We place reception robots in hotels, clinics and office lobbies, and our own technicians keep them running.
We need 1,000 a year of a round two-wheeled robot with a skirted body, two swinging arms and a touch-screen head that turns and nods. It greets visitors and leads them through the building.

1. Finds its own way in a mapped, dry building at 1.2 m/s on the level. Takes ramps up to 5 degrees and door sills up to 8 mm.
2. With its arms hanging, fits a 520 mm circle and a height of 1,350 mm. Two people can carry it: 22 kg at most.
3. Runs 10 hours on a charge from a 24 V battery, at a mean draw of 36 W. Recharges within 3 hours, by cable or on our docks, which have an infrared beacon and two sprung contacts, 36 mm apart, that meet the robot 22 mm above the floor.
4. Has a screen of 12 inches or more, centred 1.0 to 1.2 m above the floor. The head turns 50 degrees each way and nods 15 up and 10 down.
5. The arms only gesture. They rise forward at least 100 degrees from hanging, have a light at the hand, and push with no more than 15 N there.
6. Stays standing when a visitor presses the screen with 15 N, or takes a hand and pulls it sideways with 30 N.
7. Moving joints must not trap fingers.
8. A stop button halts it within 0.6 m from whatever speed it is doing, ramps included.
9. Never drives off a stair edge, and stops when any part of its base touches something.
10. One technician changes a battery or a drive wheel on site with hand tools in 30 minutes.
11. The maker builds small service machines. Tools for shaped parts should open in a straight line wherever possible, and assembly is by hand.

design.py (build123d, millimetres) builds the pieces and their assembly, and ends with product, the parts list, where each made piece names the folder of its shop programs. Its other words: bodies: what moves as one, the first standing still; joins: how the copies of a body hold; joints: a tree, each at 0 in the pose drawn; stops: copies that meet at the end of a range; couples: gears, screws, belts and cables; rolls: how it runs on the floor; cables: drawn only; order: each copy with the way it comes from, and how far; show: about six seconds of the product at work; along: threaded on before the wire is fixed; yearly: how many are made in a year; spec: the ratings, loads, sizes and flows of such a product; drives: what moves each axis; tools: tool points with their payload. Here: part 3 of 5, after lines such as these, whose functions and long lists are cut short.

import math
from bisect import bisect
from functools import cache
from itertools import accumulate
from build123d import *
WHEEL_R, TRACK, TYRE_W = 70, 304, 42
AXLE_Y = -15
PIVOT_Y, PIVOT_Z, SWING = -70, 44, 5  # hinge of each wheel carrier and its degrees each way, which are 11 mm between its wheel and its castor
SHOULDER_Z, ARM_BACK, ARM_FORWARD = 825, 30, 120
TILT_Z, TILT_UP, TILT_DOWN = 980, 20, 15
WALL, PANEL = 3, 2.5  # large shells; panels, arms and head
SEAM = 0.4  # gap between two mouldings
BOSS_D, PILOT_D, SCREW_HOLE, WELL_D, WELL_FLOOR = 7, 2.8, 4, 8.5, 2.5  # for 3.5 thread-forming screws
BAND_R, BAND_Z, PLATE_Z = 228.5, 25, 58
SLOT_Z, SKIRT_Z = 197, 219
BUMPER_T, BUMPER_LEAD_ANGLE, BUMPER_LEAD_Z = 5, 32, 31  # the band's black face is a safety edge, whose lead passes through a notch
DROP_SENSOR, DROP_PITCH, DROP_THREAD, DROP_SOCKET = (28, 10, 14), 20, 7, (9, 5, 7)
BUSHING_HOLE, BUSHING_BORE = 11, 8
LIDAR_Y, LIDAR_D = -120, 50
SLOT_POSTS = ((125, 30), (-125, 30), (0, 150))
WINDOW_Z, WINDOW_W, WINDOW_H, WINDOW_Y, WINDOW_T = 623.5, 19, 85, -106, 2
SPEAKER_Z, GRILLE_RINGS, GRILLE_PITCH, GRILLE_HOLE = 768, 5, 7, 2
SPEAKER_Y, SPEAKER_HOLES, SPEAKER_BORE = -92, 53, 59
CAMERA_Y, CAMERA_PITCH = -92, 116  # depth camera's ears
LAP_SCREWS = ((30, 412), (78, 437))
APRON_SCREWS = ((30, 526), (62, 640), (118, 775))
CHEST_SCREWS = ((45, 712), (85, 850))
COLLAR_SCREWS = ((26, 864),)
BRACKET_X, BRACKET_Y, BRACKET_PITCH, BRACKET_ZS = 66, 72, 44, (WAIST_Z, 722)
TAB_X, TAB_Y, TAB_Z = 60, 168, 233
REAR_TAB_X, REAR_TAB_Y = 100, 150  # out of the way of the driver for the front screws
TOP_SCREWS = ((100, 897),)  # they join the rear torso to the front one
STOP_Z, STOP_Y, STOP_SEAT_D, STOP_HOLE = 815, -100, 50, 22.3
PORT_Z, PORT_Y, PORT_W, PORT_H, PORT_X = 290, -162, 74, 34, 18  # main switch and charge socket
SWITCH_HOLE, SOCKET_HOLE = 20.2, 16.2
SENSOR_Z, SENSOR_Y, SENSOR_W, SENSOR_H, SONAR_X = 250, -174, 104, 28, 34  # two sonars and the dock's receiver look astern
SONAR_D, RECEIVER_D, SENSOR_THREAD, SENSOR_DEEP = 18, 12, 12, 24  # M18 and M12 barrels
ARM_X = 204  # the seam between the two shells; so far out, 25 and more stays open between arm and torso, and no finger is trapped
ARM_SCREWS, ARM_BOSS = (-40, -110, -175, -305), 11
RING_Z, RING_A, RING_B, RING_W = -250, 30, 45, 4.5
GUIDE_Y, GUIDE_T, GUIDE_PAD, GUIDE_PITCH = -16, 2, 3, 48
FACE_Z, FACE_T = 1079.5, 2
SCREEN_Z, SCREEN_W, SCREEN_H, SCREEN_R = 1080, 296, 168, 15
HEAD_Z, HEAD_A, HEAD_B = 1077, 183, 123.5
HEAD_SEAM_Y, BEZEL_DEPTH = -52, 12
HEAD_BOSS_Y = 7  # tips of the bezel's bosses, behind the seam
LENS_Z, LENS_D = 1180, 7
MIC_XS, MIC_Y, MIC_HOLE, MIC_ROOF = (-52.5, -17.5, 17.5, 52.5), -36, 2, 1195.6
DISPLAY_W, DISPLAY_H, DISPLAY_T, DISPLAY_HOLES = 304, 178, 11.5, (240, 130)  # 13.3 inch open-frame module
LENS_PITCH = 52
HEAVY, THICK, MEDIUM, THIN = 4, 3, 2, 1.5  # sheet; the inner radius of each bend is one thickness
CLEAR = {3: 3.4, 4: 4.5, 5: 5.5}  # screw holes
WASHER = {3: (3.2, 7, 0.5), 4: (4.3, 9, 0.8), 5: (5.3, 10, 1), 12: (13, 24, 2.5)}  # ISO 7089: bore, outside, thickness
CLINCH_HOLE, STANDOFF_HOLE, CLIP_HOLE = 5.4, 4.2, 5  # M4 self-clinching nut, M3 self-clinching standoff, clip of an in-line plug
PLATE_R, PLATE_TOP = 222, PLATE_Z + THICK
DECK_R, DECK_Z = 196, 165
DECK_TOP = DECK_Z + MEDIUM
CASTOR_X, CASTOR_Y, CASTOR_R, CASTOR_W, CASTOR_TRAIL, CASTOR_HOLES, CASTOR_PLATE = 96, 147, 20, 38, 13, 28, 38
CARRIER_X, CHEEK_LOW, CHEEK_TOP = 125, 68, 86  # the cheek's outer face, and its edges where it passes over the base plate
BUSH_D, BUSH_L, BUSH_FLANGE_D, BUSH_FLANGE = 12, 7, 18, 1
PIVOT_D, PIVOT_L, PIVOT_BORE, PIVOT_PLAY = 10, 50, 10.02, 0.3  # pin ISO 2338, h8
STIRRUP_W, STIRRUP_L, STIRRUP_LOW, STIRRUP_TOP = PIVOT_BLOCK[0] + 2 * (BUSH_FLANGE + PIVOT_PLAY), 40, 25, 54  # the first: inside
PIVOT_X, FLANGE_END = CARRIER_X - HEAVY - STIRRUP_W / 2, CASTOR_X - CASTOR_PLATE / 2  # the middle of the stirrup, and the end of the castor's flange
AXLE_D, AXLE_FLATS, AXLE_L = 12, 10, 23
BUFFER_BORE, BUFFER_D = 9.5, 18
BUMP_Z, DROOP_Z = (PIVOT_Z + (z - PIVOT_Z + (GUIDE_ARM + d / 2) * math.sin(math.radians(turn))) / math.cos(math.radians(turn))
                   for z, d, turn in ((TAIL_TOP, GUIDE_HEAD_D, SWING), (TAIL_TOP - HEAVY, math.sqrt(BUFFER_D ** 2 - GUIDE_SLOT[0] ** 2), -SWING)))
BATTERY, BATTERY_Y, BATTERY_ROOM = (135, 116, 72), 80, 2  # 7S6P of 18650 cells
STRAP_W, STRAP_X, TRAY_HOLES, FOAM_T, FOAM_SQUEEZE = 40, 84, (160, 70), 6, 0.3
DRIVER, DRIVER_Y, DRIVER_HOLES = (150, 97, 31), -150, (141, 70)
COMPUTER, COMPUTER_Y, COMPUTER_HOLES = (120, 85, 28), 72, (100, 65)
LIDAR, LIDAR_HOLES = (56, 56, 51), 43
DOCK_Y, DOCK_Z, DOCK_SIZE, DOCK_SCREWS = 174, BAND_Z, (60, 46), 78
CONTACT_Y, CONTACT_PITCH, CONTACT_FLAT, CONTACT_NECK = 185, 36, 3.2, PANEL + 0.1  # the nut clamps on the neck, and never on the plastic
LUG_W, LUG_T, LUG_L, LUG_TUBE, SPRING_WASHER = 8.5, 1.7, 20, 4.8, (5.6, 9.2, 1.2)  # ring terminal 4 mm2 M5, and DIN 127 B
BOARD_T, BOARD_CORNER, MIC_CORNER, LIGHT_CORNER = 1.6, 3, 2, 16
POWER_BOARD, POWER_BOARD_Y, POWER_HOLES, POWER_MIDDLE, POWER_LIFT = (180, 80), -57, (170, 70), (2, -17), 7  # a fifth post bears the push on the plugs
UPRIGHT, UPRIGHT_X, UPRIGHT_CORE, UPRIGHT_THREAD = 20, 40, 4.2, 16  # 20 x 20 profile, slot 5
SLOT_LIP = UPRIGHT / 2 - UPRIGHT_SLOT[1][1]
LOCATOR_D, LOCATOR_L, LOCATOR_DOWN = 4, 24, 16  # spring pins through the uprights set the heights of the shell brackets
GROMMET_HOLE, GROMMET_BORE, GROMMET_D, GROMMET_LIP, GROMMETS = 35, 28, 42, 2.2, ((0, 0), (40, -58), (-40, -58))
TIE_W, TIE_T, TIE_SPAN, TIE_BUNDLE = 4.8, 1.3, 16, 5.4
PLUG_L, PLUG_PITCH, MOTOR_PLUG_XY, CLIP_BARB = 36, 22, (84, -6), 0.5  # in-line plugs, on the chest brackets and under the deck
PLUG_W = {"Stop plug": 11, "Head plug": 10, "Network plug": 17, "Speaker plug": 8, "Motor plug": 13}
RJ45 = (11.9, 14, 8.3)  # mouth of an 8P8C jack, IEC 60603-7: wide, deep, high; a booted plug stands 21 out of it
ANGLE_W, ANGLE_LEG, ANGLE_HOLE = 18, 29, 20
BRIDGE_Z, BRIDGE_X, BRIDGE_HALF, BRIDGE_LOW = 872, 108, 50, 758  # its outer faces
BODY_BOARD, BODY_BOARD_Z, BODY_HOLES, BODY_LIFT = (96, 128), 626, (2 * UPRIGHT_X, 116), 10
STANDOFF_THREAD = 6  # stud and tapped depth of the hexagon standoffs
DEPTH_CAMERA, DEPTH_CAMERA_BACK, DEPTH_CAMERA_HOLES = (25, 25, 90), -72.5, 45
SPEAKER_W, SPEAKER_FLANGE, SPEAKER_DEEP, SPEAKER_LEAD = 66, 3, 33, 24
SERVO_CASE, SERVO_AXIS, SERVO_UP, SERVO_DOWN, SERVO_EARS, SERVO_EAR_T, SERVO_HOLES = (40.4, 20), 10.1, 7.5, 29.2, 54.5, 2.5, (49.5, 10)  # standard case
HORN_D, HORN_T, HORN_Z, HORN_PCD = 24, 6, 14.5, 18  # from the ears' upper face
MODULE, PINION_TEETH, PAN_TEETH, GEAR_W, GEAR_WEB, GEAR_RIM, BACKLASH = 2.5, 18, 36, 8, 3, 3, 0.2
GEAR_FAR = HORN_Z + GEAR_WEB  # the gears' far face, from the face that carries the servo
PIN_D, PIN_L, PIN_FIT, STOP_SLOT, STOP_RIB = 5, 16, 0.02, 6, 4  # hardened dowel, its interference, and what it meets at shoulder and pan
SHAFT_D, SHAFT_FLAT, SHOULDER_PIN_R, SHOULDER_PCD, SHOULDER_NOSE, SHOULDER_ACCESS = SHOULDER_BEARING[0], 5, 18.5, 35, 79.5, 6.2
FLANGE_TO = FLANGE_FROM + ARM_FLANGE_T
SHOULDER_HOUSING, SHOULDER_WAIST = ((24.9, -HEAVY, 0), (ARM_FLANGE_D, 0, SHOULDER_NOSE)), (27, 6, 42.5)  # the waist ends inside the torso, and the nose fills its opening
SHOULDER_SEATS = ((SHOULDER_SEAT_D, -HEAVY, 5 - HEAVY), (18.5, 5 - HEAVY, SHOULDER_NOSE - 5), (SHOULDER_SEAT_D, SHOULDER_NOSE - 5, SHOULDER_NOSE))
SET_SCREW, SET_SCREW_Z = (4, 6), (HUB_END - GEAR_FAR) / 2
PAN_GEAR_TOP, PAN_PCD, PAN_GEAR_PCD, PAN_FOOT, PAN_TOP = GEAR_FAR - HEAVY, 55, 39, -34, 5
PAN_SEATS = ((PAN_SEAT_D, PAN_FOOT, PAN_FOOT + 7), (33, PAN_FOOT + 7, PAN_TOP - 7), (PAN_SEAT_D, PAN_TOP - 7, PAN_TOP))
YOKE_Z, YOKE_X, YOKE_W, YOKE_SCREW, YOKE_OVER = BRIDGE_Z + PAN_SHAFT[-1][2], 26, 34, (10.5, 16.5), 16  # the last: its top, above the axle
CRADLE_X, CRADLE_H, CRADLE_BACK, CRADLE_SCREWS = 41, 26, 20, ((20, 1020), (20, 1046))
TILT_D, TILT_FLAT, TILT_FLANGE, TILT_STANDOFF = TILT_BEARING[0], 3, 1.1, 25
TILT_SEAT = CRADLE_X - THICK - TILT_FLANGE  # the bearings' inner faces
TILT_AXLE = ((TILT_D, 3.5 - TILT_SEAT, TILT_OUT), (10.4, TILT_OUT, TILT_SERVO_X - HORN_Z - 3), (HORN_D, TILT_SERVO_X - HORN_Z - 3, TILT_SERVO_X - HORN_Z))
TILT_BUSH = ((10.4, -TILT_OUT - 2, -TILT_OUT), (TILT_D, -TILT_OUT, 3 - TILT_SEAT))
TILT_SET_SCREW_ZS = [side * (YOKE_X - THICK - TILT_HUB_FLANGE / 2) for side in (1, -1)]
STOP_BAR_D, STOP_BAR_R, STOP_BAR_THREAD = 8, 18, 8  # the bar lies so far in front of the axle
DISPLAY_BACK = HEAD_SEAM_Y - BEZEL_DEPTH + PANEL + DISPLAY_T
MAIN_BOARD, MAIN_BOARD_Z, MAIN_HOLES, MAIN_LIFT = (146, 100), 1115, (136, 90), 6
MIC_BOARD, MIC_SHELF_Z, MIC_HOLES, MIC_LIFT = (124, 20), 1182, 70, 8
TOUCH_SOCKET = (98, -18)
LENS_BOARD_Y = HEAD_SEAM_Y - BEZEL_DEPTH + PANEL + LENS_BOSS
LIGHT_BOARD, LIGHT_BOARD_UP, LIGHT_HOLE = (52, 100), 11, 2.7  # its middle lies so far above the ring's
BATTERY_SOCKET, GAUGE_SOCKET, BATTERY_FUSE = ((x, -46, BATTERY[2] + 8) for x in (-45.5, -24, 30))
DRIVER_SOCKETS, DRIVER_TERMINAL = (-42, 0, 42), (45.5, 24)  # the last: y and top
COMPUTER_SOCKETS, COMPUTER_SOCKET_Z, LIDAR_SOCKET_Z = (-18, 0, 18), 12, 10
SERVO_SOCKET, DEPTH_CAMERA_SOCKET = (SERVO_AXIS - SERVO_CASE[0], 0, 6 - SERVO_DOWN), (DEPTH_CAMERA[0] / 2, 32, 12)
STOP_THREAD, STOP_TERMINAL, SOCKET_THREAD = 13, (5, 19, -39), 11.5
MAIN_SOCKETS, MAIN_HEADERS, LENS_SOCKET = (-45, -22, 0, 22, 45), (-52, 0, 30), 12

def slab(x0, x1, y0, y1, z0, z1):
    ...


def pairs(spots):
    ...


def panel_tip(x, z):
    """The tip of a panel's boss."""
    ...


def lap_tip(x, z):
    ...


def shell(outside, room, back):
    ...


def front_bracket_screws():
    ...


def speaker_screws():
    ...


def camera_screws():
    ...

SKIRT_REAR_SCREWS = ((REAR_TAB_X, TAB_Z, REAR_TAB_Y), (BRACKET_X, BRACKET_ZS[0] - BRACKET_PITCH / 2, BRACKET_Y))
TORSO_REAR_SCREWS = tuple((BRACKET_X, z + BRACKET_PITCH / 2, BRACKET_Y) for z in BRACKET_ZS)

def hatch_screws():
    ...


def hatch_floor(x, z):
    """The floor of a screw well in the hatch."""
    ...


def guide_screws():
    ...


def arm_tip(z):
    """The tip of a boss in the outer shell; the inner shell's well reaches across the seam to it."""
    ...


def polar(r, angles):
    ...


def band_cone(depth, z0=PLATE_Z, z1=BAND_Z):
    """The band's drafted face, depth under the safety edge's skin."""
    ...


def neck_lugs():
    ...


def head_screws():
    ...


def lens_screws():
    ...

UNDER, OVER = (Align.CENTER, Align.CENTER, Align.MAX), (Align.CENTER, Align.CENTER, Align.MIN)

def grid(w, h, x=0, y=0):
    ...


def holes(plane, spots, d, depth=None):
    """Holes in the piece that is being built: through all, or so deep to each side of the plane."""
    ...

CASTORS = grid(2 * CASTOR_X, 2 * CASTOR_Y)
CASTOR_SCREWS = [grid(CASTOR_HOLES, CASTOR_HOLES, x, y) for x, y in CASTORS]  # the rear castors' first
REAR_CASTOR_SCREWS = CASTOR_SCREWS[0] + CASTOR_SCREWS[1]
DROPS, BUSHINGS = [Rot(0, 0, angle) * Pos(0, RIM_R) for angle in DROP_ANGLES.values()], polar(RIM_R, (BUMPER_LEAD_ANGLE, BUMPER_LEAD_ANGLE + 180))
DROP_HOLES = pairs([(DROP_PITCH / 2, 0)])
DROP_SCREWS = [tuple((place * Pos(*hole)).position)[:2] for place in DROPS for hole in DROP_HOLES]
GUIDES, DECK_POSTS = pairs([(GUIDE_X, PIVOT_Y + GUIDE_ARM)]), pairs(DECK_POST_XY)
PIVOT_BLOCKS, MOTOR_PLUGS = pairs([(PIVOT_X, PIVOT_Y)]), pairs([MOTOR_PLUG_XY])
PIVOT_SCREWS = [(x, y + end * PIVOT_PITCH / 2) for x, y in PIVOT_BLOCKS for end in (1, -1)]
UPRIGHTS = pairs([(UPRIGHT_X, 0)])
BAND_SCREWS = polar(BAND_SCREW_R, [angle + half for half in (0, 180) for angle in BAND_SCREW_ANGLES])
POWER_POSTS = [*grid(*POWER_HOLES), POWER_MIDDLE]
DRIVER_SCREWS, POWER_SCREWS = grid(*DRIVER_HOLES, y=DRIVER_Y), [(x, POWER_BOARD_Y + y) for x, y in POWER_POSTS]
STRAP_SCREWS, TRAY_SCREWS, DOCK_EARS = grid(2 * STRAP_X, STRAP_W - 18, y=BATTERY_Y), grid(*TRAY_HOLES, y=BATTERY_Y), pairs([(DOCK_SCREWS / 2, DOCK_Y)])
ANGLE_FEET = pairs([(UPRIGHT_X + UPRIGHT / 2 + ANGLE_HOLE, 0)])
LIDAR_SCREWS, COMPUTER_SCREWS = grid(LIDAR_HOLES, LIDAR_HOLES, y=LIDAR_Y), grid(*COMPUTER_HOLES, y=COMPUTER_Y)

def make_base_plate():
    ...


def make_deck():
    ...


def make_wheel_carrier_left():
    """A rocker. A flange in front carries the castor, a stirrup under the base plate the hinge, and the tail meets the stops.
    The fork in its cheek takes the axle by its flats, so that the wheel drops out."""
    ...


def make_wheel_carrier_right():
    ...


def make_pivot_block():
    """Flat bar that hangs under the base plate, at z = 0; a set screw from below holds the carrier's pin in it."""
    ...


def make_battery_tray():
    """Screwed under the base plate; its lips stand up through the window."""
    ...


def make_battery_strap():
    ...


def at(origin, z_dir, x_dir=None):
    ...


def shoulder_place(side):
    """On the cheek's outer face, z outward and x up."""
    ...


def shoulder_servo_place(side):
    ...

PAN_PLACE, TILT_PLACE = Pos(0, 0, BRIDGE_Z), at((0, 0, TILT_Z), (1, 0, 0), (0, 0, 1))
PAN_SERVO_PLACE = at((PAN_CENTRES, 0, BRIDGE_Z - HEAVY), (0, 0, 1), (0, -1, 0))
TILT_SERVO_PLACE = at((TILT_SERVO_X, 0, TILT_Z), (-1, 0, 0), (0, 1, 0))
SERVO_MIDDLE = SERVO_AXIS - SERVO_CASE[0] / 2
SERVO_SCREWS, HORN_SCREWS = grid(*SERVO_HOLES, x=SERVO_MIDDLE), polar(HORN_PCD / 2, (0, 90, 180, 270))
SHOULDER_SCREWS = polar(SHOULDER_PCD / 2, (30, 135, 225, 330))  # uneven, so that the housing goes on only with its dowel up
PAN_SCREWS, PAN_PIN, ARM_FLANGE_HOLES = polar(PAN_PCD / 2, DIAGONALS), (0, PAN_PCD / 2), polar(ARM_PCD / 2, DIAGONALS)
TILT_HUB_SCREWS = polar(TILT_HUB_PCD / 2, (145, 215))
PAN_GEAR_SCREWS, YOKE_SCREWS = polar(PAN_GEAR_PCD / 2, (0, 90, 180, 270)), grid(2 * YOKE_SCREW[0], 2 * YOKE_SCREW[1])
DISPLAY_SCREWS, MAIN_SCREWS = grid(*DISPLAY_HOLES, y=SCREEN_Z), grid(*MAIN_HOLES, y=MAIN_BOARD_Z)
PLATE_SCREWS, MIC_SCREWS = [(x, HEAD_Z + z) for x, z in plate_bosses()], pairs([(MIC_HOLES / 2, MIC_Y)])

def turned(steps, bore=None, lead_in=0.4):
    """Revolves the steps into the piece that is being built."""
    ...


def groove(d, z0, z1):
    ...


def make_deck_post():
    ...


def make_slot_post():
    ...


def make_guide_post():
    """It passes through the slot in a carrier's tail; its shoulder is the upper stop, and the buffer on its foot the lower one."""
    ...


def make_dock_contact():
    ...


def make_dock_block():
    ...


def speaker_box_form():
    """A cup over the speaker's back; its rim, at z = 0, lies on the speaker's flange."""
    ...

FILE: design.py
def make_speaker_box():
    return shell(*speaker_box_form())


# ================================================================ circuit boards, bare
def board(size, r, spots, d=3.2):
    with BuildPart() as piece:
        with BuildSketch():
            RectangleRounded(*size, r)
        extrude(amount=BOARD_T)
        holes(Plane.XY, spots, d)
    return piece.part


def make_power_board():
    return board(POWER_BOARD, BOARD_CORNER, POWER_POSTS)


def make_body_board():
    return board(BODY_BOARD, BOARD_CORNER, grid(*BODY_HOLES))


def make_microphone_board():
    return board(MIC_BOARD, MIC_CORNER, pairs([(MIC_HOLES / 2, 0)]))


LIGHT_HOLES = [(0, end * GUIDE_PITCH / 2 - LIGHT_BOARD_UP) for end in (1, -1)]


def make_light_board():
    return board(LIGHT_BOARD, LIGHT_CORNER, LIGHT_HOLES, LIGHT_HOLE)


# ================================================================ bought units, to their outer sizes
def ring(inner, outer, z0, z1, lead_in=0.2):
    with BuildPart() as piece:
        turned(((outer, z0, z1),), ((inner, z0, z1),), lead_in)
    return piece.part


def hex_nut(d, flats, h):
    with BuildPart() as nut:
        with BuildSketch():
            RegularPolygon(flats / 2, 6, major_radius=False)
            Circle(d / 2, mode=Mode.SUBTRACT)
        extrude(amount=h)
    return nut.part


def lock_nut(d, flats, h, total):
    """ISO 10511."""
    with BuildPart() as nut:
        add(hex_nut(d, flats, h))
        with Locations((0, 0, h)):
            Cone(0.47 * flats, 0.4 * flats, total - h, align=OVER)  # holds the nylon ring
        holes(Plane.XY, [(0, 0)], d)
    return nut.part


def make_inner_ring(bearing):
    return ring(bearing[0], bearing[1], 0, bearing[4], 0.3)


def make_outer_ring(bearing, flange=0):
    with BuildPart() as piece:
        steps = ((bearing[3] + 2, 0, flange), (bearing[3], flange, bearing[4])) if flange else ((bearing[3], 0, bearing[4]),)
        turned(steps, ((bearing[2], 0, bearing[4]),), 0.3)
    return piece.part


def make_circlip(groove_d, t, width, lug, lug_w, hole, gap):
    """DIN 471, sprung into its groove."""
    inner, across = groove_d / 2, (gap + lug_w) / 2
    with BuildPart() as clip:
        with BuildSketch() as flat:
            with Locations((0, 0.2 * width)):
                Circle(inner + 0.8 * width)
            with Locations(pairs([(across, -0.6 * inner)])):
                Rectangle(lug_w, inner + lug, align=(Align.CENTER, Align.MAX))
            Circle(inner + lug, mode=Mode.INTERSECT)
            Circle(inner, mode=Mode.SUBTRACT)
            Rectangle(gap, inner + 2 * lug, align=(Align.CENTER, Align.MAX), mode=Mode.SUBTRACT)
            fillet(flat.vertices(), 0.15 * width)
            with Locations(pairs([(across, -math.sqrt((inner + lug - hole) ** 2 - across ** 2))])):
                Circle(hole / 2, mode=Mode.SUBTRACT)  # for the pliers
        extrude(amount=t)
    return clip.part


def screw(d, length, head_d, head_h, tip_d, tip_l):
    with BuildSketch(Plane.XZ, mode=Mode.PRIVATE) as section:
        with BuildLine():
            Polyline((0.28 * head_d, head_h), (0, head_h), (0, -length), (tip_d / 2, -length), (d / 2, tip_l - length), (d / 2, 0), (head_d / 2, 0), (head_d / 2, 0.2 * head_h))
            RadiusArc((0.28 * head_d, head_h), (head_d / 2, 0.2 * head_h), 0.6 * head_d)
        make_face()
    revolve(section.sketch, Axis.Z)


def make_button_screw(d, length):
    """ISO 7380."""
    with BuildPart() as piece:
        screw(d, length, 1.9 * d, 0.55 * d, 0.77 * d, 0.12 * d)
        with BuildSketch(Plane.XY.offset(0.55 * d)):
            RegularPolygon({3: 2, 4: 2.5, 5: 3}[d] / 2, 6, major_radius=False)
        extrude(amount=-0.33 * d, mode=Mode.SUBTRACT)
    return piece.part


def make_tapping_screw(d, length):
    with BuildPart() as piece:
        screw(d, length, 1.9 * d, 0.82 * d, 0.2 * d, 0.8 * d)
        with Locations((0, 0, 0.82 * d)):
            for turn in (0, 90):
                Box(d, 0.2 * d, d, rotation=(0, 0, turn), mode=Mode.SUBTRACT)
    return piece.part


def make_clinch_nut():
    with BuildPart() as nut:
        Cylinder(7.9 / 2, 2, align=OVER)
        Cylinder(CLINCH_HOLE / 2, 0.9, align=UNDER)
        holes(Plane.XY, [(0, 0)], 4)
    return nut.part


def make_tube(inner, outer, length):
    with BuildPart() as tube:
        Cylinder(outer / 2, length, align=OVER)
        holes(Plane.XY, [(0, 0)], inner)
    return tube.part


def make_dowel():
    with BuildPart() as pin:
        turned(((PIN_D, 0, PIN_L),), lead_in=0.3)
    return pin.part


def make_set_screw():
    """ISO 4026; its top lies at z = 0."""
    with BuildPart() as piece:
        turned(((SET_SCREW[0], -SET_SCREW[1], 0),))
        with BuildSketch():
            RegularPolygon(1, 6, major_radius=False)
        extrude(amount=-2.3, mode=Mode.SUBTRACT)
    return piece.part


def make_pivot_pin():
    """ISO 2338."""
    with BuildPart() as pin:
        turned(((PIVOT_D, 0, PIVOT_L),), lead_in=1)
    return pin.part


def make_locating_pin():
    """ISO 8752, as it sits in its hole."""
    with BuildPart() as pin:
        turned(((LOCATOR_D, -LOCATOR_L, 0),))
        holes(Plane.XY, [(0, 0)], 0.6 * LOCATOR_D)
        add(slab(-0.24, 0.24, -LOCATOR_D, 0, -LOCATOR_L, 0), mode=Mode.SUBTRACT)
    return pin.part


def make_spring_washer():
    """DIN 127 B, pressed flat."""
    with BuildPart() as washer:
        add(make_tube(*SPRING_WASHER))
        add(slab(0, SPRING_WASHER[1], -0.15, 0.15, -1, 9), mode=Mode.SUBTRACT)
    return washer.part


def make_ring_terminal():
    """Its palm lies on z = 0, and the wire leaves along +x."""
    end = LUG_L - LUG_W / 2
    with BuildPart() as lug:
        with BuildSketch():
            Circle(LUG_W / 2)
            Rectangle(end - 6, LUG_W, align=(Align.MIN, Align.CENTER))
            Circle(WASHER[5][0] / 2, mode=Mode.SUBTRACT)
        extrude(amount=LUG_T)
        with BuildSketch(Plane.YZ.offset(end)):
            with Locations((0, LUG_TUBE / 2 + 0.1)):
                Circle(LUG_TUBE / 2)
        extrude(amount=-8)
        holes(Plane.YZ.offset(end), [(0, LUG_TUBE / 2 + 0.1)], 3.1, 5)
    return lug.part


def make_plug(name):
    """A plug latched in its socket, along y. The split stud of its clip goes down from z = 0 and catches behind the sheet."""
    stud, catch, tip = CLIP_HOLE / 2 - 0.1, -MEDIUM - 0.1, -MEDIUM - 4
    with BuildPart() as plug:
        Box(PLUG_W[name], PLUG_L, PLUG_W[name], align=OVER)
        fillet(plug.edges().filter_by(Axis.Y), 2)
        if name == "Network plug":
            with Locations([(0, end * (PLUG_L - RJ45[1]) / 2, PLUG_W[name] / 2) for end in (1, -1)]):
                Box(*RJ45, mode=Mode.SUBTRACT)
        with BuildSketch(Plane.XZ):
            Polygon((0, 0), (0, tip), (stud - 0.8, tip), (stud + CLIP_BARB, catch), (stud, catch), (stud, 0), align=None)
        revolve(axis=Axis.Z)
        Box(2 * CLIP_HOLE, 4 * CLIP_BARB, -tip, align=UNDER, mode=Mode.SUBTRACT)
    return plug.part


def make_insert():
    with BuildPart() as insert:
        Cylinder(2, 6, align=UNDER)
        holes(Plane.XY, [(0, 0)], 3)
    return insert.part


def make_hex_standoff(length):
    """M3, male below and female above."""
    with BuildPart() as standoff:
        with BuildSketch():
            RegularPolygon(5.5 / 2, 6, major_radius=False, rotation=30)
        extrude(amount=length)
        Cylinder(1.5, STANDOFF_THREAD, align=UNDER)
        holes(Plane.XY.offset(length), [(0, 0)], 3, STANDOFF_THREAD)
    return standoff.part

def make_slot_nut(d):
    """Slot 5; its shoulders at z = 0 bear under the lips."""
    half = [(2.4, 0.8), (2.4, 0), (4, 0), (4, -2.4), (2.7, -3.7)]
    with BuildPart() as nut:
        with BuildSketch(Plane.YZ.offset(-4)):
            Polygon(*((-y, z) for y, z in half), *half[::-1], align=None)
        extrude(amount=11.5)
        with Locations((5.9, 0, -3.5)):
            Sphere(1)  # the sprung ball keeps it where it is put
        holes(Plane.XY, [(0, 0)], d)
    return nut.part


def make_guide_bush():
    """Plastic, and runs dry. Sold oversize; in its H7 seat the bore comes to E10."""
    with BuildPart() as bush:
        turned(((BUSH_D + 0.045, BUSH_FLANGE - BUSH_L, 0), (BUSH_FLANGE_D, 0, BUSH_FLANGE)), ((PIVOT_D + 0.04, BUSH_FLANGE - BUSH_L, BUSH_FLANGE),), 0.2)
    return bush.part


def make_grommet():
    with BuildPart() as grommet:
        with Locations((0, 0, GROMMET_LIP / 2), (0, 0, -MEDIUM - GROMMET_LIP / 2)):
            Cylinder(GROMMET_D / 2, GROMMET_LIP)
        fillet(grommet.edges(), 0.4 * GROMMET_LIP)
        Cylinder(GROMMET_HOLE / 2, MEDIUM, align=UNDER)
        holes(Plane.XY, [(0, 0)], GROMMET_BORE)
        fillet([edge for edge in grommet.edges().filter_by(GeomType.CIRCLE) if abs(2 * edge.radius - GROMMET_BORE) < 0.1], 0.2 * GROMMET_LIP)
    return grommet.part


def make_snap_bushing():
    """Its head lies on z = 0, and its four fingers catch under the base plate."""
    bore, body, head, catch, tip = BUSHING_BORE / 2, BUSHING_HOLE / 2 - 0.1, BUSHING_HOLE / 2 + 1.2, -THICK - 0.1, -THICK - 5
    with BuildPart() as bushing:
        with BuildSketch(Plane.XZ):
            Polygon((bore, tip), (body - 0.4, tip), (body + CLIP_BARB, catch), (body, catch), (body, 0), (head, 0), (head, 1.5), (bore + 0.5, 1.5), (bore, 1), align=None)
        revolve(axis=Axis.Z)
        for turn in (0, 90):
            Box(2 * head, 4 * CLIP_BARB, -tip, rotation=(0, 0, turn), align=UNDER, mode=Mode.SUBTRACT)
    return bushing.part


def make_cable_tie():
    """Drawn closed round the cables and the bracket's web, whose outer face lies at y = 0."""
    inside = (TIE_SPAN, MEDIUM + TIE_BUNDLE)
    with BuildPart() as tie:
        with BuildSketch():
            with Locations((0, inside[1] / 2)):
                RectangleRounded(*(size + 2 * TIE_T for size in inside), TIE_T)
                Rectangle(*inside, mode=Mode.SUBTRACT)
        extrude(amount=TIE_W / 2, both=True)
        with Locations((0, -5.6 / 2, 0)):
            Box(8, 5.6, 7.9)  # head
    return tie.part


HUB_D, HUB_SHOULDER = 112, CARRIER_X - TRACK / 2  # 5.5 inch hub motor; z runs outward from the middle of the tyre


def make_hub_stator():
    """Axle, laminated stack and windings."""
    with BuildPart() as stator:
        turned(((AXLE_D, HUB_SHOULDER - AXLE_L, HUB_SHOULDER), (17, HUB_SHOULDER, -11), (96, -11, 11), (17, 11, 16)))
        for side in (1, -1):
            add(slab(-10, 10, AXLE_FLATS / 2, 10, -60, HUB_SHOULDER).rotate(Axis.Z, 90 - 90 * side), mode=Mode.SUBTRACT)
        holes(Plane.XY.offset(HUB_SHOULDER - AXLE_L), [(0, 0)], 6.5, 14)  # the lead leaves here
        holes(Plane.XY, polar(26, range(0, 360, 60)), 18)
    return stator.part


def make_hub_rotor():
    """Rim with the magnets, and two covers with the bearings."""
    with BuildPart() as rotor:
        turned(((36, -TYRE_W / 2, -19), (HUB_D, -19, 19), (36, 19, TYRE_W / 2)))
        Cylinder(97 / 2, 28, mode=Mode.SUBTRACT)
        with Locations((0, 0, 17)):
            Cylinder(17.1 / 2, TYRE_W, align=UNDER, mode=Mode.SUBTRACT)
    return rotor.part


def make_tyre():
    with BuildPart() as tyre:
        turned(((2 * WHEEL_R, -TYRE_W / 2, TYRE_W / 2),), ((HUB_D, -TYRE_W / 2, TYRE_W / 2),), 1.5)
        for k in range(-2, 3):
            groove(2 * WHEEL_R - 4, 7 * k - 0.8, 7 * k + 0.8)
    return tyre.part


CASTOR_AXLE = at((0, CASTOR_TRAIL, CASTOR_R), (1, 0, 0))


def make_castor_plate():
    with BuildPart() as plate:
        with BuildSketch(Plane.XY.offset(PLATE_Z)):
            RectangleRounded(CASTOR_PLATE, CASTOR_PLATE, 4)
        extrude(amount=-MEDIUM)
        holes(Plane.XY, grid(CASTOR_HOLES, CASTOR_HOLES), CLEAR[4])
        with Locations((0, 0, PLATE_Z)):
            Cylinder(13, 9, align=UNDER)  # ball race
            Cylinder(3.5, 15, align=UNDER)
    return plate.part


def make_castor_hood():
    with BuildPart() as hood:
        with Locations(CASTOR_AXLE):
            Cylinder(CASTOR_R + 3, CASTOR_W + 7)
        fillet(hood.edges().filter_by(GeomType.CIRCLE), 2)
        add(slab(-40, 40, -40, 60, -9, CASTOR_R - 0.5), mode=Mode.SUBTRACT)
        with Locations((0, 0, PLATE_Z - 9.05)):
            Cylinder(10, 16, align=UNDER)
        with Locations(CASTOR_AXLE):
            Cylinder(CASTOR_R + 1, CASTOR_W + 2, mode=Mode.SUBTRACT)
            Cylinder(3, CASTOR_W + 3)  # axle
        holes(Plane.XY.offset(PLATE_Z), [(0, 0)], 7.1, 15.2)
    return hood.part


def make_castor_wheels():
    """Two treads on one hub, about z."""
    with BuildPart() as wheels:
        turned(((2 * CASTOR_R, -CASTOR_W / 2, -1.5), (14, -1.5, 1.5), (2 * CASTOR_R, 1.5, CASTOR_W / 2)), ((6.1, -CASTOR_W / 2, CASTOR_W / 2),), 1.2)
    return wheels.part


def make_servo_case():
    """The ears' upper face lies at z = 0, the output stands on the z axis."""
    with BuildPart() as case:
        with BuildSketch(Plane.XY.offset(-SERVO_DOWN)):
            with Locations((SERVO_MIDDLE, 0)):
                RectangleRounded(*SERVO_CASE, 1.5)
        extrude(amount=SERVO_DOWN + SERVO_UP)
        with BuildSketch():
            with Locations((SERVO_MIDDLE, 0)):
                RectangleRounded(SERVO_EARS + 2, SERVO_CASE[1] - 1, 2)
        extrude(amount=-SERVO_EAR_T)
        holes(Plane.XY, SERVO_SCREWS, CLEAR[3])
        holes(Plane.XY.offset(SERVO_UP), [(0, 0)], 6.05, 8)
        with Locations(SERVO_SOCKET):
            Box(8, 10, 5, mode=Mode.SUBTRACT)  # socket of the bus
    return case.part


def make_servo_horn():
    with BuildPart() as horn:
        turned(((6, 0, HORN_Z - HORN_T), (HORN_D, HORN_Z - HORN_T, HORN_Z)))
        holes(Plane.XY, HORN_SCREWS, 3)  # tapped M3
    return horn.part


def unit(size, r=3):
    """A box with round upright edges, standing on z = 0, in the piece that is being built."""
    with BuildSketch(mode=Mode.PRIVATE) as plan:
        RectangleRounded(*size[:2], r)
    extrude(plan.sketch, size[2])


def make_battery():
    with BuildPart() as pack:
        Box(*BATTERY, align=OVER)
        fillet(pack.edges(), 3)
        with Locations(BATTERY_SOCKET):
            Box(16, 8, 8, align=UNDER)  # XT60 socket
        with Locations(GAUGE_SOCKET):
            Box(10, 6, 8, align=UNDER)  # socket of gauge and thermistor
        with Locations(BATTERY_FUSE):
            Box(24, 10, 8, align=UNDER)  # holder of the main fuse
    return pack.part


def make_battery_pad():
    with BuildPart() as foam:
        Box(BATTERY[0] - 15, STRAP_W - 4, FOAM_T, align=OVER)  # squeezed by the strap
    return foam.part


def make_motor_driver():
    with BuildPart() as driver:
        unit((*DRIVER[:2], 3))
        unit((DRIVER[0] - 20, DRIVER[1] - 14, DRIVER[2]), 2)
        with Locations((0, 0, DRIVER[2])):
            with GridLocations(8, 0, 14, 1):
                Box(4, DRIVER[1], 8, mode=Mode.SUBTRACT)  # fins
        with Locations([(x, *DRIVER_TERMINAL) for x in DRIVER_SOCKETS]):
            Box(32, 10, 16, align=UNDER)  # plug-in terminals
        holes(Plane.XY, grid(*DRIVER_HOLES), CLEAR[4])
    return driver.part


def make_navigation_computer():
    with BuildPart() as computer:
        unit(COMPUTER, 5)
        with Locations((0, 0, COMPUTER[2])):
            with GridLocations(7, 0, 15, 1):
                Box(4, COMPUTER[1], 10, mode=Mode.SUBTRACT)  # fins
        with Locations([(x, end * COMPUTER[1] / 2, COMPUTER_SOCKET_Z) for x in COMPUTER_SOCKETS for end in (1, -1)] + pairs([(COMPUTER[0] / 2, 0, COMPUTER_SOCKET_Z)])):
            Box(14, 14, 10, mode=Mode.SUBTRACT)  # sockets
        holes(Plane.XY, grid(*COMPUTER_HOLES), 3, 8)
    return computer.part


def make_lidar():
    with BuildPart() as lidar:
        unit((*LIDAR[:2], 25), 8)
        Cylinder(LIDAR_D / 2, LIDAR[2], align=OVER)
        fillet(lidar.edges().group_by(Axis.Z)[-1], 1)
        with Locations((0, LIDAR[1] / 2, LIDAR_SOCKET_Z)):
            Box(12, 8, 5, mode=Mode.SUBTRACT)  # socket
        holes(Plane.XY, grid(LIDAR_HOLES, LIDAR_HOLES), 3, 8)
    return lidar.part


def make_depth_camera():
    """Its back lies at z = 0."""
    with BuildPart() as camera:
        unit((DEPTH_CAMERA[0], DEPTH_CAMERA[2], DEPTH_CAMERA[1]), 10)
        holes(Plane.XY.offset(DEPTH_CAMERA[1]), [(0, -25), (0, 0), (0, 25)], 8, 0.6)  # lenses
        with Locations(DEPTH_CAMERA_SOCKET):
            Box(10, 9, 4, mode=Mode.SUBTRACT)  # USB socket
        holes(Plane.XY, [(0, end * DEPTH_CAMERA_HOLES / 2) for end in (1, -1)], 3, 6)
    return camera.part


def make_speaker():
    """The back of its flange lies at z = 0."""
    with BuildPart() as speaker:
        unit((SPEAKER_W, SPEAKER_W, SPEAKER_FLANGE), 8)
        Cone(17, SPEAKER_W / 2 - 3.5, SPEAKER_DEEP - 14, align=UNDER)
        with Locations((0, 0, -SPEAKER_DEEP)):
            Cylinder(45 / 2, 14, align=OVER)  # magnet
        with Locations((0, 0, SPEAKER_FLANGE)):
            Cone(8, SPEAKER_BORE / 2 - 1.5, 14, align=UNDER, mode=Mode.SUBTRACT)
        holes(Plane.XY, grid(SPEAKER_HOLES, SPEAKER_HOLES), 3.6)
    return speaker.part


def make_display():
    """Its four bosses stand on z = 0; the touch glass fills the window of the face cover."""
    with BuildPart() as display:
        with BuildSketch(Plane.XY.offset(3.5)):
            RectangleRounded(DISPLAY_W, DISPLAY_H, 9)
        extrude(amount=DISPLAY_T - 3.5)
        with BuildSketch(Plane.XY.offset(DISPLAY_T)):
            RectangleRounded(SCREEN_W - 0.6, SCREEN_H - 0.6, SCREEN_R - 0.3)
        extrude(amount=PANEL + FACE_T)
        with Locations(grid(*DISPLAY_HOLES)):
            Cylinder(4, 4, align=OVER)
        with Locations((0, 0, 1)):
            Box(22, 6, 3, align=OVER)  # 30-pin eDP socket
        with Locations((*TOUCH_SOCKET, 1)):
            Box(9, 6, 3, align=OVER)  # USB socket of the touch controller
        holes(Plane.XY, grid(*DISPLAY_HOLES), 3, 7)
    return display.part


def make_android_computer():
    with BuildPart() as computer:
        unit((*MAIN_BOARD, BOARD_T))
        with Locations((0, 8, BOARD_T)):
            Box(60, 50, 3, align=OVER)
            with GridLocations(5, 0, 12, 1):
                Box(1.6, 50, 14, align=OVER)  # heat sink
        with Locations([(x, 9 - MAIN_BOARD[1] / 2, BOARD_T) for x in MAIN_SOCKETS]):
            Box(15, 16, 12, align=OVER)  # sockets
        with Locations([(x, MAIN_BOARD[1] / 2 - 5, BOARD_T) for x in MAIN_HEADERS]):
            Box(14, 6, 5, align=OVER)  # for camera, display and microphones
        holes(Plane.XY, grid(*MAIN_HOLES), 3.2)
    return computer.part


def make_face_camera():
    """The front of its board lies at z = 0."""
    with BuildPart() as camera:
        Box(LENS_PITCH + 8, 9, 1, align=UNDER)
        Cylinder(LENS_D / 2 - 0.2, LENS_BOARD_Y - HEAD_SEAM_Y + BEZEL_DEPTH + FACE_T, align=OVER)
        with Locations((LENS_SOCKET, 0, -1)):
            Box(8, 5, 2, align=UNDER)  # USB socket
        holes(Plane.XY, pairs([(LENS_PITCH / 2, 0)]), 2.4)
    return camera.part


def make_stop_body():
    """For a 22 mm panel hole; the panel's face lies at z = 0."""
    with BuildPart() as body:
        turned(((STOP_HOLE - 0.3, -STOP_THREAD, 0), (29.5, 0, 11)))
        holes(Plane.XY.offset(11), [(0, 0)], 18.3, 11)
    return body.part


def make_stop_head():
    with BuildPart() as head:
        with Locations((0, 0, 20)):
            Cylinder(20, 19, align=OVER)
            fillet(head.edges().group_by(Axis.Z)[-1], 9.5)
            Cylinder(9, 15, align=UNDER)
    return head.part


def make_stop_contacts():
    """Two blocks on a coupling, which goes on the body's end."""
    with BuildPart() as contacts:
        with Locations((0, 0, -STOP_THREAD)):
            Box(29.5, 29.5, 6, align=UNDER)
        with Locations([(side * STOP_TERMINAL[0], 0, -STOP_THREAD - 6) for side in (1, -1)]):
            Box(9.7, 2 * STOP_TERMINAL[1], 28, align=UNDER)
        with Locations([(x, y, STOP_TERMINAL[2]) for x, y in grid(2 * STOP_TERMINAL[0], 2 * STOP_TERMINAL[1])]):
            Box(4.5, 12, 4.5, mode=Mode.SUBTRACT)  # terminals
    return contacts.part


def make_main_switch():
    with BuildPart() as switch:
        turned(((17, -24, -12), (SWITCH_HOLE - 0.2, -12, 0), (23, 0, 2.5)))
        with Locations(Location((0, 0, 2.5), (10, 0, 0))):
            Cylinder(8, 4)  # rocker
    return switch.part


def make_barrel_sensor(d):
    """A threaded barrel with a rim; the panel's face lies at z = 0."""
    with BuildPart() as sensor:
        turned(((d - 2, -SENSOR_DEEP, -SENSOR_THREAD), (d, -SENSOR_THREAD, 0), (d + 4, 0, 2)))
        holes(Plane.XY.offset(2), [(0, 0)], d - 3, 0.5)  # its window
    return sensor.part


def make_drop_sensor():
    """Its back lies at z = 0, and it looks down; the socket stands up through the base plate."""
    with BuildPart() as sensor:
        Box(*DROP_SENSOR, align=UNDER)
        Box(*DROP_SOCKET, align=OVER)
        fillet(sensor.edges().filter_by(Axis.Z), 0.8)
        with Locations((0, 0, DROP_SOCKET[2])):
            Box(DROP_SOCKET[0] - 1.6, DROP_SOCKET[1] - 1.6, DROP_SOCKET[2] - 2, align=UNDER, mode=Mode.SUBTRACT)
        holes(Plane.XY.offset(-DROP_SENSOR[2]), pairs([(DROP_PITCH / 4, 0)]), 6, 0.6)  # lenses
        holes(Plane.XY, DROP_HOLES, 3, DROP_THREAD)
    return sensor.part


def make_safety_edge():
    """Drawn as it lies on the rear half of the band."""
    with BuildPart() as edge:
        add(band_cone(0))
        fillet(edge.edges().filter_by(GeomType.CIRCLE), 0.8)
        add([band_cone(BUMPER_T), slab(-300, 300, -300, SEAM / 2, 0, 100)], mode=Mode.SUBTRACT)
    return edge.part


def make_charge_socket():
    """GX16; the panel's back lies on its flange, at z = 0."""
    with BuildPart() as socket:
        turned(((SOCKET_HOLE - 0.2, -7.5, -2.5), (19, -2.5, 0), (SOCKET_HOLE - 0.2, 0, SOCKET_THREAD)))
        holes(Plane.XY.offset(SOCKET_THREAD), [(0, 0)], 13.2, 10.5)
        with Locations(pairs([(3.8, 0, -12)])):
            Cylinder(1, 21.5, align=OVER)
    return socket.part


# ================================================================ where things stand
SIDES = {"left": 1, "right": -1}  # the robot's own left is +x
UP, DOWN, FORE, AFT = (0, 0, 1), (0, 0, -1), (0, -1, 0), (0, 1, 0)
HERE, REAR, FLIP = Location(), Rot(0, 0, 180), Rot(180, 0, 0)
BOTH = [HERE, REAR]
HEAD_PLACE = Pos(0, HEAD_SEAM_Y, HEAD_Z)
WHEEL_PLACES = [Pos(0, AXLE_Y) * turn * at((TRACK / 2, 0, WHEEL_R), (1, 0, 0), UP) for turn in BOTH]
SHOULDER_PLACES = [shoulder_place(side) for side in SIDES.values()]
HANGING = [Rot(0, 0, side * (ARM_FORWARD - ARM_BACK) / 2) for side in SIDES.values()]  # from the middle of the swing
SHAFT_PLACES = [place * turn for place, turn in zip(SHOULDER_PLACES, HANGING)]
SERVO_PLACES = [*(shoulder_servo_place(side) for side in SIDES.values()), PAN_SERVO_PLACE, TILT_SERVO_PLACE]
HORN_PLACES = [place * turn for place, turn in zip(SERVO_PLACES, (*HANGING, HERE, HERE))]
OUTER_PLACES = [Pos(side * ARM_X, 0, SHOULDER_Z) * Rot(0, 0, 90 * side) for side in SIDES.values()]
INNER_PLACES = [place * REAR for place in OUTER_PLACES]
LIGHT_Y = GUIDE_Y + GUIDE_T + GUIDE_PAD + BOARD_T  # the back of the light board
LIGHT_PLACES = [place * at((0, LIGHT_Y, RING_Z + LIGHT_BOARD_UP), FORE, (1, 0, 0)) for place in OUTER_PLACES]
BRACKET_PLACES = [turn * Pos(0, 0, z) for turn in BOTH for z in BRACKET_ZS]
POWER_PLACE = Pos(0, POWER_BOARD_Y, PLATE_TOP + POWER_LIFT)
BODY_PLACE = at((0, UPRIGHT / 2 + WASHER[3][2] + BODY_LIFT, BODY_BOARD_Z), AFT, (-1, 0, 0))
MIC_PLACE = Pos(0, MIC_Y, MIC_SHELF_Z + MIC_LIFT)
MAIN_PLACE = at((0, DISPLAY_BACK + MEDIUM + MAIN_LIFT, MAIN_BOARD_Z), AFT, (-1, 0, 0))
BATTERY_PLACE = Pos(0, BATTERY_Y, PLATE_Z)
SPEAKER_PLACE = at((0, SPEAKER_Y + SPEAKER_FLANGE, SPEAKER_Z), FORE, (1, 0, 0))
DEPTH_CAMERA_PLACE = at((0, DEPTH_CAMERA_BACK, WINDOW_Z), FORE, (1, 0, 0))
STOP_PLACE = at((0, -STOP_Y, STOP_Z), AFT, (1, 0, 0))
SWITCH_PLACE, SOCKET_PLACE = at((-PORT_X, -PORT_Y, PORT_Z), AFT), at((PORT_X, -PORT_Y - PANEL, PORT_Z), AFT)
SONAR_PLACES, RECEIVER_PLACE = [at((x, -SENSOR_Y, SENSOR_Z), AFT) for x in (SONAR_X, -SONAR_X)], at((0, -SENSOR_Y, SENSOR_Z), AFT)
DOCK_PLACES = [Pos(x, y, DOCK_Z) for x, y in pairs([(CONTACT_PITCH / 2, CONTACT_Y)])]
LUG_PLACES = [place * Pos(0, 0, CONTACT_NECK + WASHER[5][2]) * Rot(0, 0, -90) for place in DOCK_PLACES]
PLUG_PLACES = {name: at((k * PLUG_PITCH, way[1] * (UPRIGHT / 2 + MEDIUM), BRACKET_ZS[1]), way, (-way[1], 0, 0))
               for name, k, way in (("Stop plug", -1, AFT), ("Head plug", 0, AFT), ("Network plug", 0, FORE), ("Speaker plug", -1, FORE))}  # the body board stands under the rear ones
MOTOR_PLUG_PLACES = [Pos(x, y, DECK_Z) * FLIP for x, y in MOTOR_PLUGS]
SHOULDER_BEARINGS = [place * Pos(0, 0, seat[1]) for place in SHOULDER_PLACES for seat in SHOULDER_SEATS[::2]]
PAN_BEARINGS = [PAN_PLACE * Pos(0, 0, seat[1]) for seat in PAN_SEATS[::2]]
TILT_BEARINGS = [turn * TILT_PLACE * Pos(0, 0, TILT_SEAT) for turn in BOTH]
PIVOT_PLACES = [at((side * PIVOT_X, PIVOT_Y, PIVOT_Z), (side, 0, 0)) for side in SIDES.values()]
DROP_PLACES = [place * Pos(0, 0, PLATE_Z) for place in DROPS]
CASTOR_BODIES = ("frame", "frame", *(f"{hand} carrier" for hand in SIDES))


def level(spots, z, way=UP):
    return [at((x, y, z), way) for x, y in spots]


def facing(spots, y, way):
    """Spots are x, z; y is a number, or a rule that gives it for each."""
    return [at((x, y(x, z) if callable(y) else y, z), way) for x, z in spots]


def on(place, spots, z=0, turn=HERE):
    return [place * Pos(x, y, z) * turn for x, y in spots]


def moved(place, places):
    return [place * other for other in places]


def slot_nuts(screws, clamped):
    """The nut under each screw that clamps so much to an upright."""
    return [at((place * Pos(0, 0, -clamped - SLOT_LIP)).position, Plane(place).z_dir, UP) for place in screws]


def well_screws(spots):
    return [at((x, y + WELL_FLOOR, z), AFT) for x, z, y in pairs(spots)]


POSTS = GUIDES + DECK_POSTS
ANGLE_SCREWS = [turn * at((UPRIGHT_X + UPRIGHT / 2 + THICK, 0, DECK_TOP + ANGLE_HOLE), (1, 0, 0)) for turn in BOTH]
BRACKET_WASHERS = [place * washer for place in BRACKET_PLACES for washer in facing(UPRIGHTS, -UPRIGHT / 2 - MEDIUM, FORE)]
BRACKET_SCREWS = [washer * Pos(0, 0, WASHER[4][2]) for washer in BRACKET_WASHERS]
BODY_WASHERS, BODY_STANDOFFS = (on(BODY_PLACE, grid(*BODY_HOLES), -BODY_LIFT - t) for t in (WASHER[3][2], 0))
REAR_EARS = [spot[:2] for spot in pairs(SKIRT_REAR_SCREWS[1:] + TORSO_REAR_SCREWS)]
PLATE_BACK = DISPLAY_BACK + MEDIUM

# Fasteners: what they fix -> (piece, body, places[, what they are pressed into]). Machine screws carry a nylon locking patch.
FIXINGS = {
    "band nuts": ("Clinch nut", "frame", level(BAND_SCREWS + DOCK_EARS + TRAY_SCREWS + REAR_CASTOR_SCREWS, PLATE_TOP), "Base plate-1"),
    "plate nuts": ("Clinch nut", "frame", level(DRIVER_SCREWS + STRAP_SCREWS, PLATE_Z, DOWN), "Base plate-1"),
    "power standoffs": ("Clinch standoff long", "frame", level(POWER_SCREWS, PLATE_Z), "Base plate-1"),
    **{f"castor {n}, {row}": ("Screw M4x8", body, level(spots[k:k + 2], PLATE_Z - MEDIUM, DOWN))
       for n, (body, spots) in enumerate(zip(CASTOR_BODIES, CASTOR_SCREWS), 1) for row, k in (("rear", 0), ("front", 2))},
    "pivot blocks": ("Screw M5x12", "frame", level(PIVOT_SCREWS, PLATE_TOP)),
    "pivot pins": ("Set screw", "frame", level(PIVOT_BLOCKS, PIVOT_Z - PIVOT_D / 2 - SET_SCREW[1], DOWN)),
    "drop sensors": ("Screw M3x8", "frame", level(DROP_SCREWS, PLATE_TOP)),
    "dock block": ("Screw M4x8", "frame", level(DOCK_EARS, PLATE_Z - PANEL, DOWN)),
    "driver": ("Screw M4x8", "frame", level(DRIVER_SCREWS, PLATE_TOP + 3)),
    "power board": ("Screw M3x6", "frame", on(POWER_PLACE, POWER_POSTS, BOARD_T)),
    "battery strap": ("Screw M4x8", "frame", level(STRAP_SCREWS, PLATE_TOP + MEDIUM)),
    "battery tray": ("Screw M4x8", "frame", level(TRAY_SCREWS, PLATE_Z - MEDIUM, DOWN)),
    "post feet": ("Screw M5x12", "frame", level(POSTS, PLATE_Z, DOWN)),
    "upright feet": ("Screw M5x16", "frame", level(UPRIGHTS, PLATE_Z, DOWN)),
    "deck nuts": ("Clinch nut", "frame", level(ANGLE_FEET, DECK_Z, DOWN), "Deck-1"),
    "lidar": ("Screw M3x8", "frame", level(LIDAR_SCREWS, DECK_Z, DOWN)),
    "computer": ("Screw M3x8", "frame", level(COMPUTER_SCREWS, DECK_Z, DOWN)),
    "slot posts": ("Screw M5x12", "frame", level(SLOT_POSTS, DECK_Z, DOWN)),
    "deck": ("Screw M5x12", "frame", level(POSTS, DECK_TOP)),
    "angle nuts": ("Slot nut M4", "frame", slot_nuts(ANGLE_SCREWS, THICK)),
    "angles": ("Screw M4x8", "frame", ANGLE_SCREWS + level(ANGLE_FEET, DECK_TOP + THICK)),
    "band": ("Screw M4x8", "frame", level(BAND_SCREWS, PLATE_Z - WALL, DOWN)),
    "cover nuts": ("Clinch nut", "frame", facing(pairs([(REAR_TAB_X, TAB_Z)]), REAR_TAB_Y - THIN, FORE), "Slot cover-1"),
    "slot cover": ("Screw M5x16", "frame", level(SLOT_POSTS, SKIRT_Z + THIN)),
    "waist slot nuts": ("Slot nut M4", "frame", slot_nuts(BRACKET_WASHERS[0:2] + BRACKET_WASHERS[4:6], MEDIUM)),
    "board slot nuts": ("Slot nut M3", "frame", slot_nuts(BODY_WASHERS[::-1], 0)),
    "chest slot nuts": ("Slot nut M4", "frame", slot_nuts(BRACKET_WASHERS[2:4] + BRACKET_WASHERS[6:8], MEDIUM)),
    "left pins": ("Locating pin", "frame", facing([(UPRIGHT_X, z - LOCATOR_DOWN) for z in BRACKET_ZS], -LOCATOR_L / 2, FORE), "Upright-1"),
    "right pins": ("Locating pin", "frame", facing([(-UPRIGHT_X, z - LOCATOR_DOWN) for z in BRACKET_ZS], -LOCATOR_L / 2, FORE), "Upright-2"),
    "waist nuts": ("Clinch nut", "frame", facing(REAR_EARS[:4], BRACKET_Y - MEDIUM, FORE), "Shell bracket-3"),
    "chest nuts": ("Clinch nut", "frame", facing(REAR_EARS[4:], BRACKET_Y - MEDIUM, FORE), "Shell bracket-4"),
    "front washers": ("Washer M4", "frame", BRACKET_WASHERS[:4]),
    "rear washers": ("Washer M4", "frame", BRACKET_WASHERS[4:]),
    "board washers": ("Washer M3", "frame", BODY_WASHERS),
    "front brackets": ("Screw M4x8", "frame", BRACKET_SCREWS[:4]),
    "rear brackets": ("Screw M4x8", "frame", BRACKET_SCREWS[4:]),
    "board standoffs": ("Board standoff", "frame", BODY_STANDOFFS),
    "body board": ("Screw M3x6", "frame", on(BODY_PLACE, grid(*BODY_HOLES), BOARD_T)),
    "shoulder housings": ("Screw M3x10", "frame", [spot for place in SHOULDER_PLACES for spot in on(place, SHOULDER_SCREWS, SHOULDER_WAIST[1])]),
    "pan housing": ("Screw M3x8", "frame", on(PAN_PLACE, PAN_SCREWS, -HEAVY, FLIP)),
    "shoulder servos": ("Screw M3x6", "frame", [spot for place in SERVO_PLACES[:2] for spot in on(place, SERVO_SCREWS, -SERVO_EAR_T, FLIP)]),
    "pan servo": ("Screw M3x6", "frame", on(PAN_SERVO_PLACE, SERVO_SCREWS, -SERVO_EAR_T, FLIP)),
    **{f"{name} pinion": ("Screw M3x8", f"{name} pinion", on(place, HORN_SCREWS, GEAR_FAR)) for name, place in zip((*SIDES, "pan"), HORN_PLACES)},
    "bridge": ("Screw M5x16", "frame", level(UPRIGHTS, BRIDGE_Z)),
    **{f"{name} flange": ("Screw M3x10", f"{name} arm", on(place, ARM_FLANGE_HOLES, FLANGE_TO + WALL + MEDIUM)) for name, place in zip(SIDES, SHAFT_PLACES)},
    **{f"{name} gear": ("Set screw", f"{name} arm", [place * at((-SHAFT_FLAT - SET_SCREW[1], 0, SET_SCREW_Z), (-1, 0, 0))]) for name, place in zip(SIDES, SHAFT_PLACES)},
    **{f"{name} light": ("Tapping screw 2.5x20", f"{name} arm", moved(place, facing(guide_screws(), LIGHT_Y, AFT))) for name, place in zip(SIDES, OUTER_PLACES)},
    **{f"{name} shells": ("Tapping screw 2.5x12", f"{name} arm", moved(place, facing([(0, z) for z in ARM_SCREWS], lambda x, z: -arm_tip(z) - WELL_FLOOR, FORE))) for name, place in zip(SIDES, INNER_PLACES)},
    "pan gear": ("Screw M3x8", "neck", on(PAN_PLACE, PAN_GEAR_SCREWS, PAN_GEAR_TOP - GEAR_WEB, FLIP)),
    "yoke": ("Screw M4x8", "neck", level(YOKE_SCREWS, YOKE_Z + THICK)),
    "sleeve": ("Screw M3x6", "neck", level(neck_lugs(), YOKE_Z + THICK + PANEL)),
    "tilt hub": ("Screw M3x8", "neck", [spot for turn in BOTH for spot in on(turn * TILT_PLACE, TILT_HUB_SCREWS, YOKE_X)]),
    "tilt set screws": ("Set screw", "neck", level([(z, 0) for z in TILT_SET_SCREW_ZS], TILT_Z + TILT_FLAT + SET_SCREW[1])),
    "horn": ("Screw M3x8", "neck", on(TILT_PLACE, HORN_SCREWS, TILT_AXLE[-1][1], FLIP)),
    "axle": ("Screw M4x20", "neck", on(TILT_PLACE, [(0, 0)], TILT_BUSH[0][1], FLIP)),

    "stop bar": ("Screw M4x8", "head", [at((side * CRADLE_X, -STOP_BAR_R, TILT_Z), (side, 0, 0)) for side in SIDES.values()]),
    "tilt standoffs": ("Servo standoff", "head", on(TILT_SERVO_PLACE, SERVO_SCREWS, TILT_STANDOFF, FLIP)),
    "tilt servo": ("Screw M3x8", "head", on(TILT_SERVO_PLACE, SERVO_SCREWS, -SERVO_EAR_T, FLIP)),
    "cradle nuts": ("Clinch nut", "head", facing(pairs(CRADLE_SCREWS), DISPLAY_BACK, FORE), "Display plate-1"),
    "computer standoffs": ("Clinch standoff short", "head", facing(MAIN_SCREWS, DISPLAY_BACK, AFT), "Display plate-1"),
    "microphone standoffs": ("Clinch standoff long", "head", level(MIC_SCREWS, MIC_SHELF_Z - MEDIUM), "Display plate-1"),
    "face camera": ("Tapping screw 2.2x6.5", "head", moved(HEAD_PLACE, facing(lens_screws(), LENS_BOARD_Y - HEAD_SEAM_Y + 1, AFT))),
    "display": ("Screw M3x8", "head", facing(DISPLAY_SCREWS, PLATE_BACK, AFT)),
    "display plate": ("Tapping screw 3.5x9.5", "head", facing(PLATE_SCREWS, PLATE_BACK, AFT)),
    "android": ("Screw M3x6", "head", on(MAIN_PLACE, grid(*MAIN_HOLES), BOARD_T)),
    "microphones": ("Screw M3x6", "head", level(MIC_SCREWS, MIC_SHELF_Z + MIC_LIFT + BOARD_T)),
    "cradle": ("Screw M4x8", "head", facing(pairs(CRADLE_SCREWS), PLATE_BACK + THICK, AFT)),
    "head shell": ("Tapping screw 3.5x13", "head", moved(HEAD_PLACE, facing(head_screws(), HEAD_BOSS_Y + WELL_FLOOR, AFT))),
    "lap": ("Tapping screw 3.5x9.5", "frame", facing(pairs(LAP_SCREWS), lambda x, z: lap_tip(x, z) + WELL_FLOOR, AFT)),
    "panels": ("Tapping screw 2.5x12", "frame", facing(pairs(APRON_SCREWS + CHEST_SCREWS + COLLAR_SCREWS), lambda x, z: panel_tip(x, z) + WELL_FLOOR, AFT)),
    "speaker": ("Tapping screw 3.5x13", "frame", facing(speaker_screws(), SPEAKER_Y + SPEAKER_FLANGE + PANEL, AFT)),
    "depth camera": ("Screw M3x6", "frame", facing([(0, WINDOW_Z + end * DEPTH_CAMERA_HOLES / 2) for end in (1, -1)], DEPTH_CAMERA_BACK + MEDIUM, AFT)),
    "camera bracket": ("Tapping screw 3.5x9.5", "frame", facing(camera_screws(), CAMERA_Y + MEDIUM, AFT)),
    "front shells": ("Tapping screw 3.5x13", "frame", facing(front_bracket_screws(), MEDIUM - BRACKET_Y, AFT) + facing(pairs([(TAB_X, TAB_Z)]), THIN - TAB_Y, AFT)),
    "rear shells": ("Screw M4x8", "frame", well_screws(SKIRT_REAR_SCREWS + TORSO_REAR_SCREWS)),
    "torso top": ("Tapping screw 3.5x13", "frame", facing(pairs(TOP_SCREWS), WELL_FLOOR - SEAM / 2, AFT)),
    "hatch inserts": ("Insert M3", "frame", facing(hatch_screws(), lambda x, z: -hatch_floor(x, z) - WELL_FLOOR, AFT), "Torso rear-1"),
    "hatch": ("Screw M3x8", "frame", facing(hatch_screws(), lambda x, z: -hatch_floor(x, z), AFT)),
}


def copies(piece, places):
    return [place * piece for place in places]


def fixings(kind, piece):
    return copies(piece, [place for row in FIXINGS.values() if row[0] == kind for place in row[2]])


if __name__ == "__main__":
    assembly = Compound(children=[
        HERE * make_base_plate(),  # Base plate-1
        HERE * make_deck(),  # Deck-1
        *copies(make_deck_post(), [Pos(x, y) for x, y in DECK_POSTS]),  # Deck post
        *copies(make_guide_post(), [Pos(x, y) for x, y in GUIDES]),  # Guide post
        *copies(make_slot_post(), [Pos(x, y) for x, y in SLOT_POSTS]),  # Slot post
        *copies(make_pivot_block(), [Pos(x, y, PLATE_Z) for x, y in PIVOT_BLOCKS]),  # Pivot block
        *copies(make_pivot_pin(), [place * Pos(0, 0, -PIVOT_L / 2) for place in PIVOT_PLACES]),  # Pivot pin
        HERE * make_wheel_carrier_left(),  # Wheel carrier left-1
        HERE * make_wheel_carrier_right(),  # Wheel carrier right-1
        *copies(make_guide_bush(), [place * turn * Pos(0, 0, -STIRRUP_W / 2) for place in PIVOT_PLACES for turn in (HERE, FLIP)]),  # Guide bush
        *copies(make_tube(BUFFER_BORE, BUFFER_D, DROOP_Z - PLATE_TOP), level(GUIDES, PLATE_TOP)),  # Rubber buffer
        *copies(make_hub_stator(), WHEEL_PLACES),  # Hub motor stator
        *copies(make_hub_rotor(), WHEEL_PLACES),  # Hub motor rotor
        *copies(make_tyre(), WHEEL_PLACES),  # Tyre
        *copies(make_tube(*WASHER[12]), [place * Pos(0, 0, HUB_SHOULDER - HEAVY) * FLIP for place in WHEEL_PLACES]),  # Axle washer
        *copies(lock_nut(AXLE_D, 18, 10.8, 14.4), [place * Pos(0, 0, HUB_SHOULDER - HEAVY - WASHER[12][2]) * FLIP for place in WHEEL_PLACES]),  # Axle nut
        *copies(make_castor_plate(), [Pos(x, y) for x, y in CASTORS]),  # Castor plate
        *copies(make_castor_hood(), [Pos(x, y) for x, y in CASTORS]),  # Castor hood
        *copies(make_castor_wheels(), [Pos(x, y) * CASTOR_AXLE for x, y in CASTORS]),  # Castor wheels
        HERE * make_battery_tray(),  # Battery tray-1
        BATTERY_PLACE * make_battery(),  # Battery-1
        BATTERY_PLACE * Pos(0, 0, BATTERY[2]) * make_battery_pad(),  # Battery pad-1
        HERE * make_battery_strap(),  # Battery strap-1
        Pos(0, DRIVER_Y, PLATE_TOP) * make_motor_driver(),  # Motor driver-1
        POWER_PLACE * make_power_board(),  # Power board-1
        HERE * make_dock_block(),  # Dock block-1
        *copies(make_dock_contact(), DOCK_PLACES),  # Dock contact
        *copies(make_tube(*WASHER[5]), [place * Pos(0, 0, CONTACT_NECK) for place in DOCK_PLACES]),  # Contact washer
        *copies(make_ring_terminal(), LUG_PLACES),  # Ring terminal
        *copies(make_spring_washer(), [place * Pos(0, 0, LUG_T) for place in LUG_PLACES]),  # Spring washer
        *copies(hex_nut(5, 8, 4.7), [place * Pos(0, 0, LUG_T + SPRING_WASHER[2]) for place in LUG_PLACES]),  # Contact nut
        Pos(0, LIDAR_Y, DECK_TOP) * make_lidar(),  # Lidar-1
        Pos(0, COMPUTER_Y, DECK_TOP) * make_navigation_computer(),  # Navigation computer-1
        *copies(make_grommet(), level(GROMMETS, DECK_TOP)),  # Grommet
        *copies(make_drop_sensor(), DROP_PLACES),  # Drop sensor
        *copies(make_snap_bushing(), level(BUSHINGS, PLATE_TOP)),  # Snap bushing
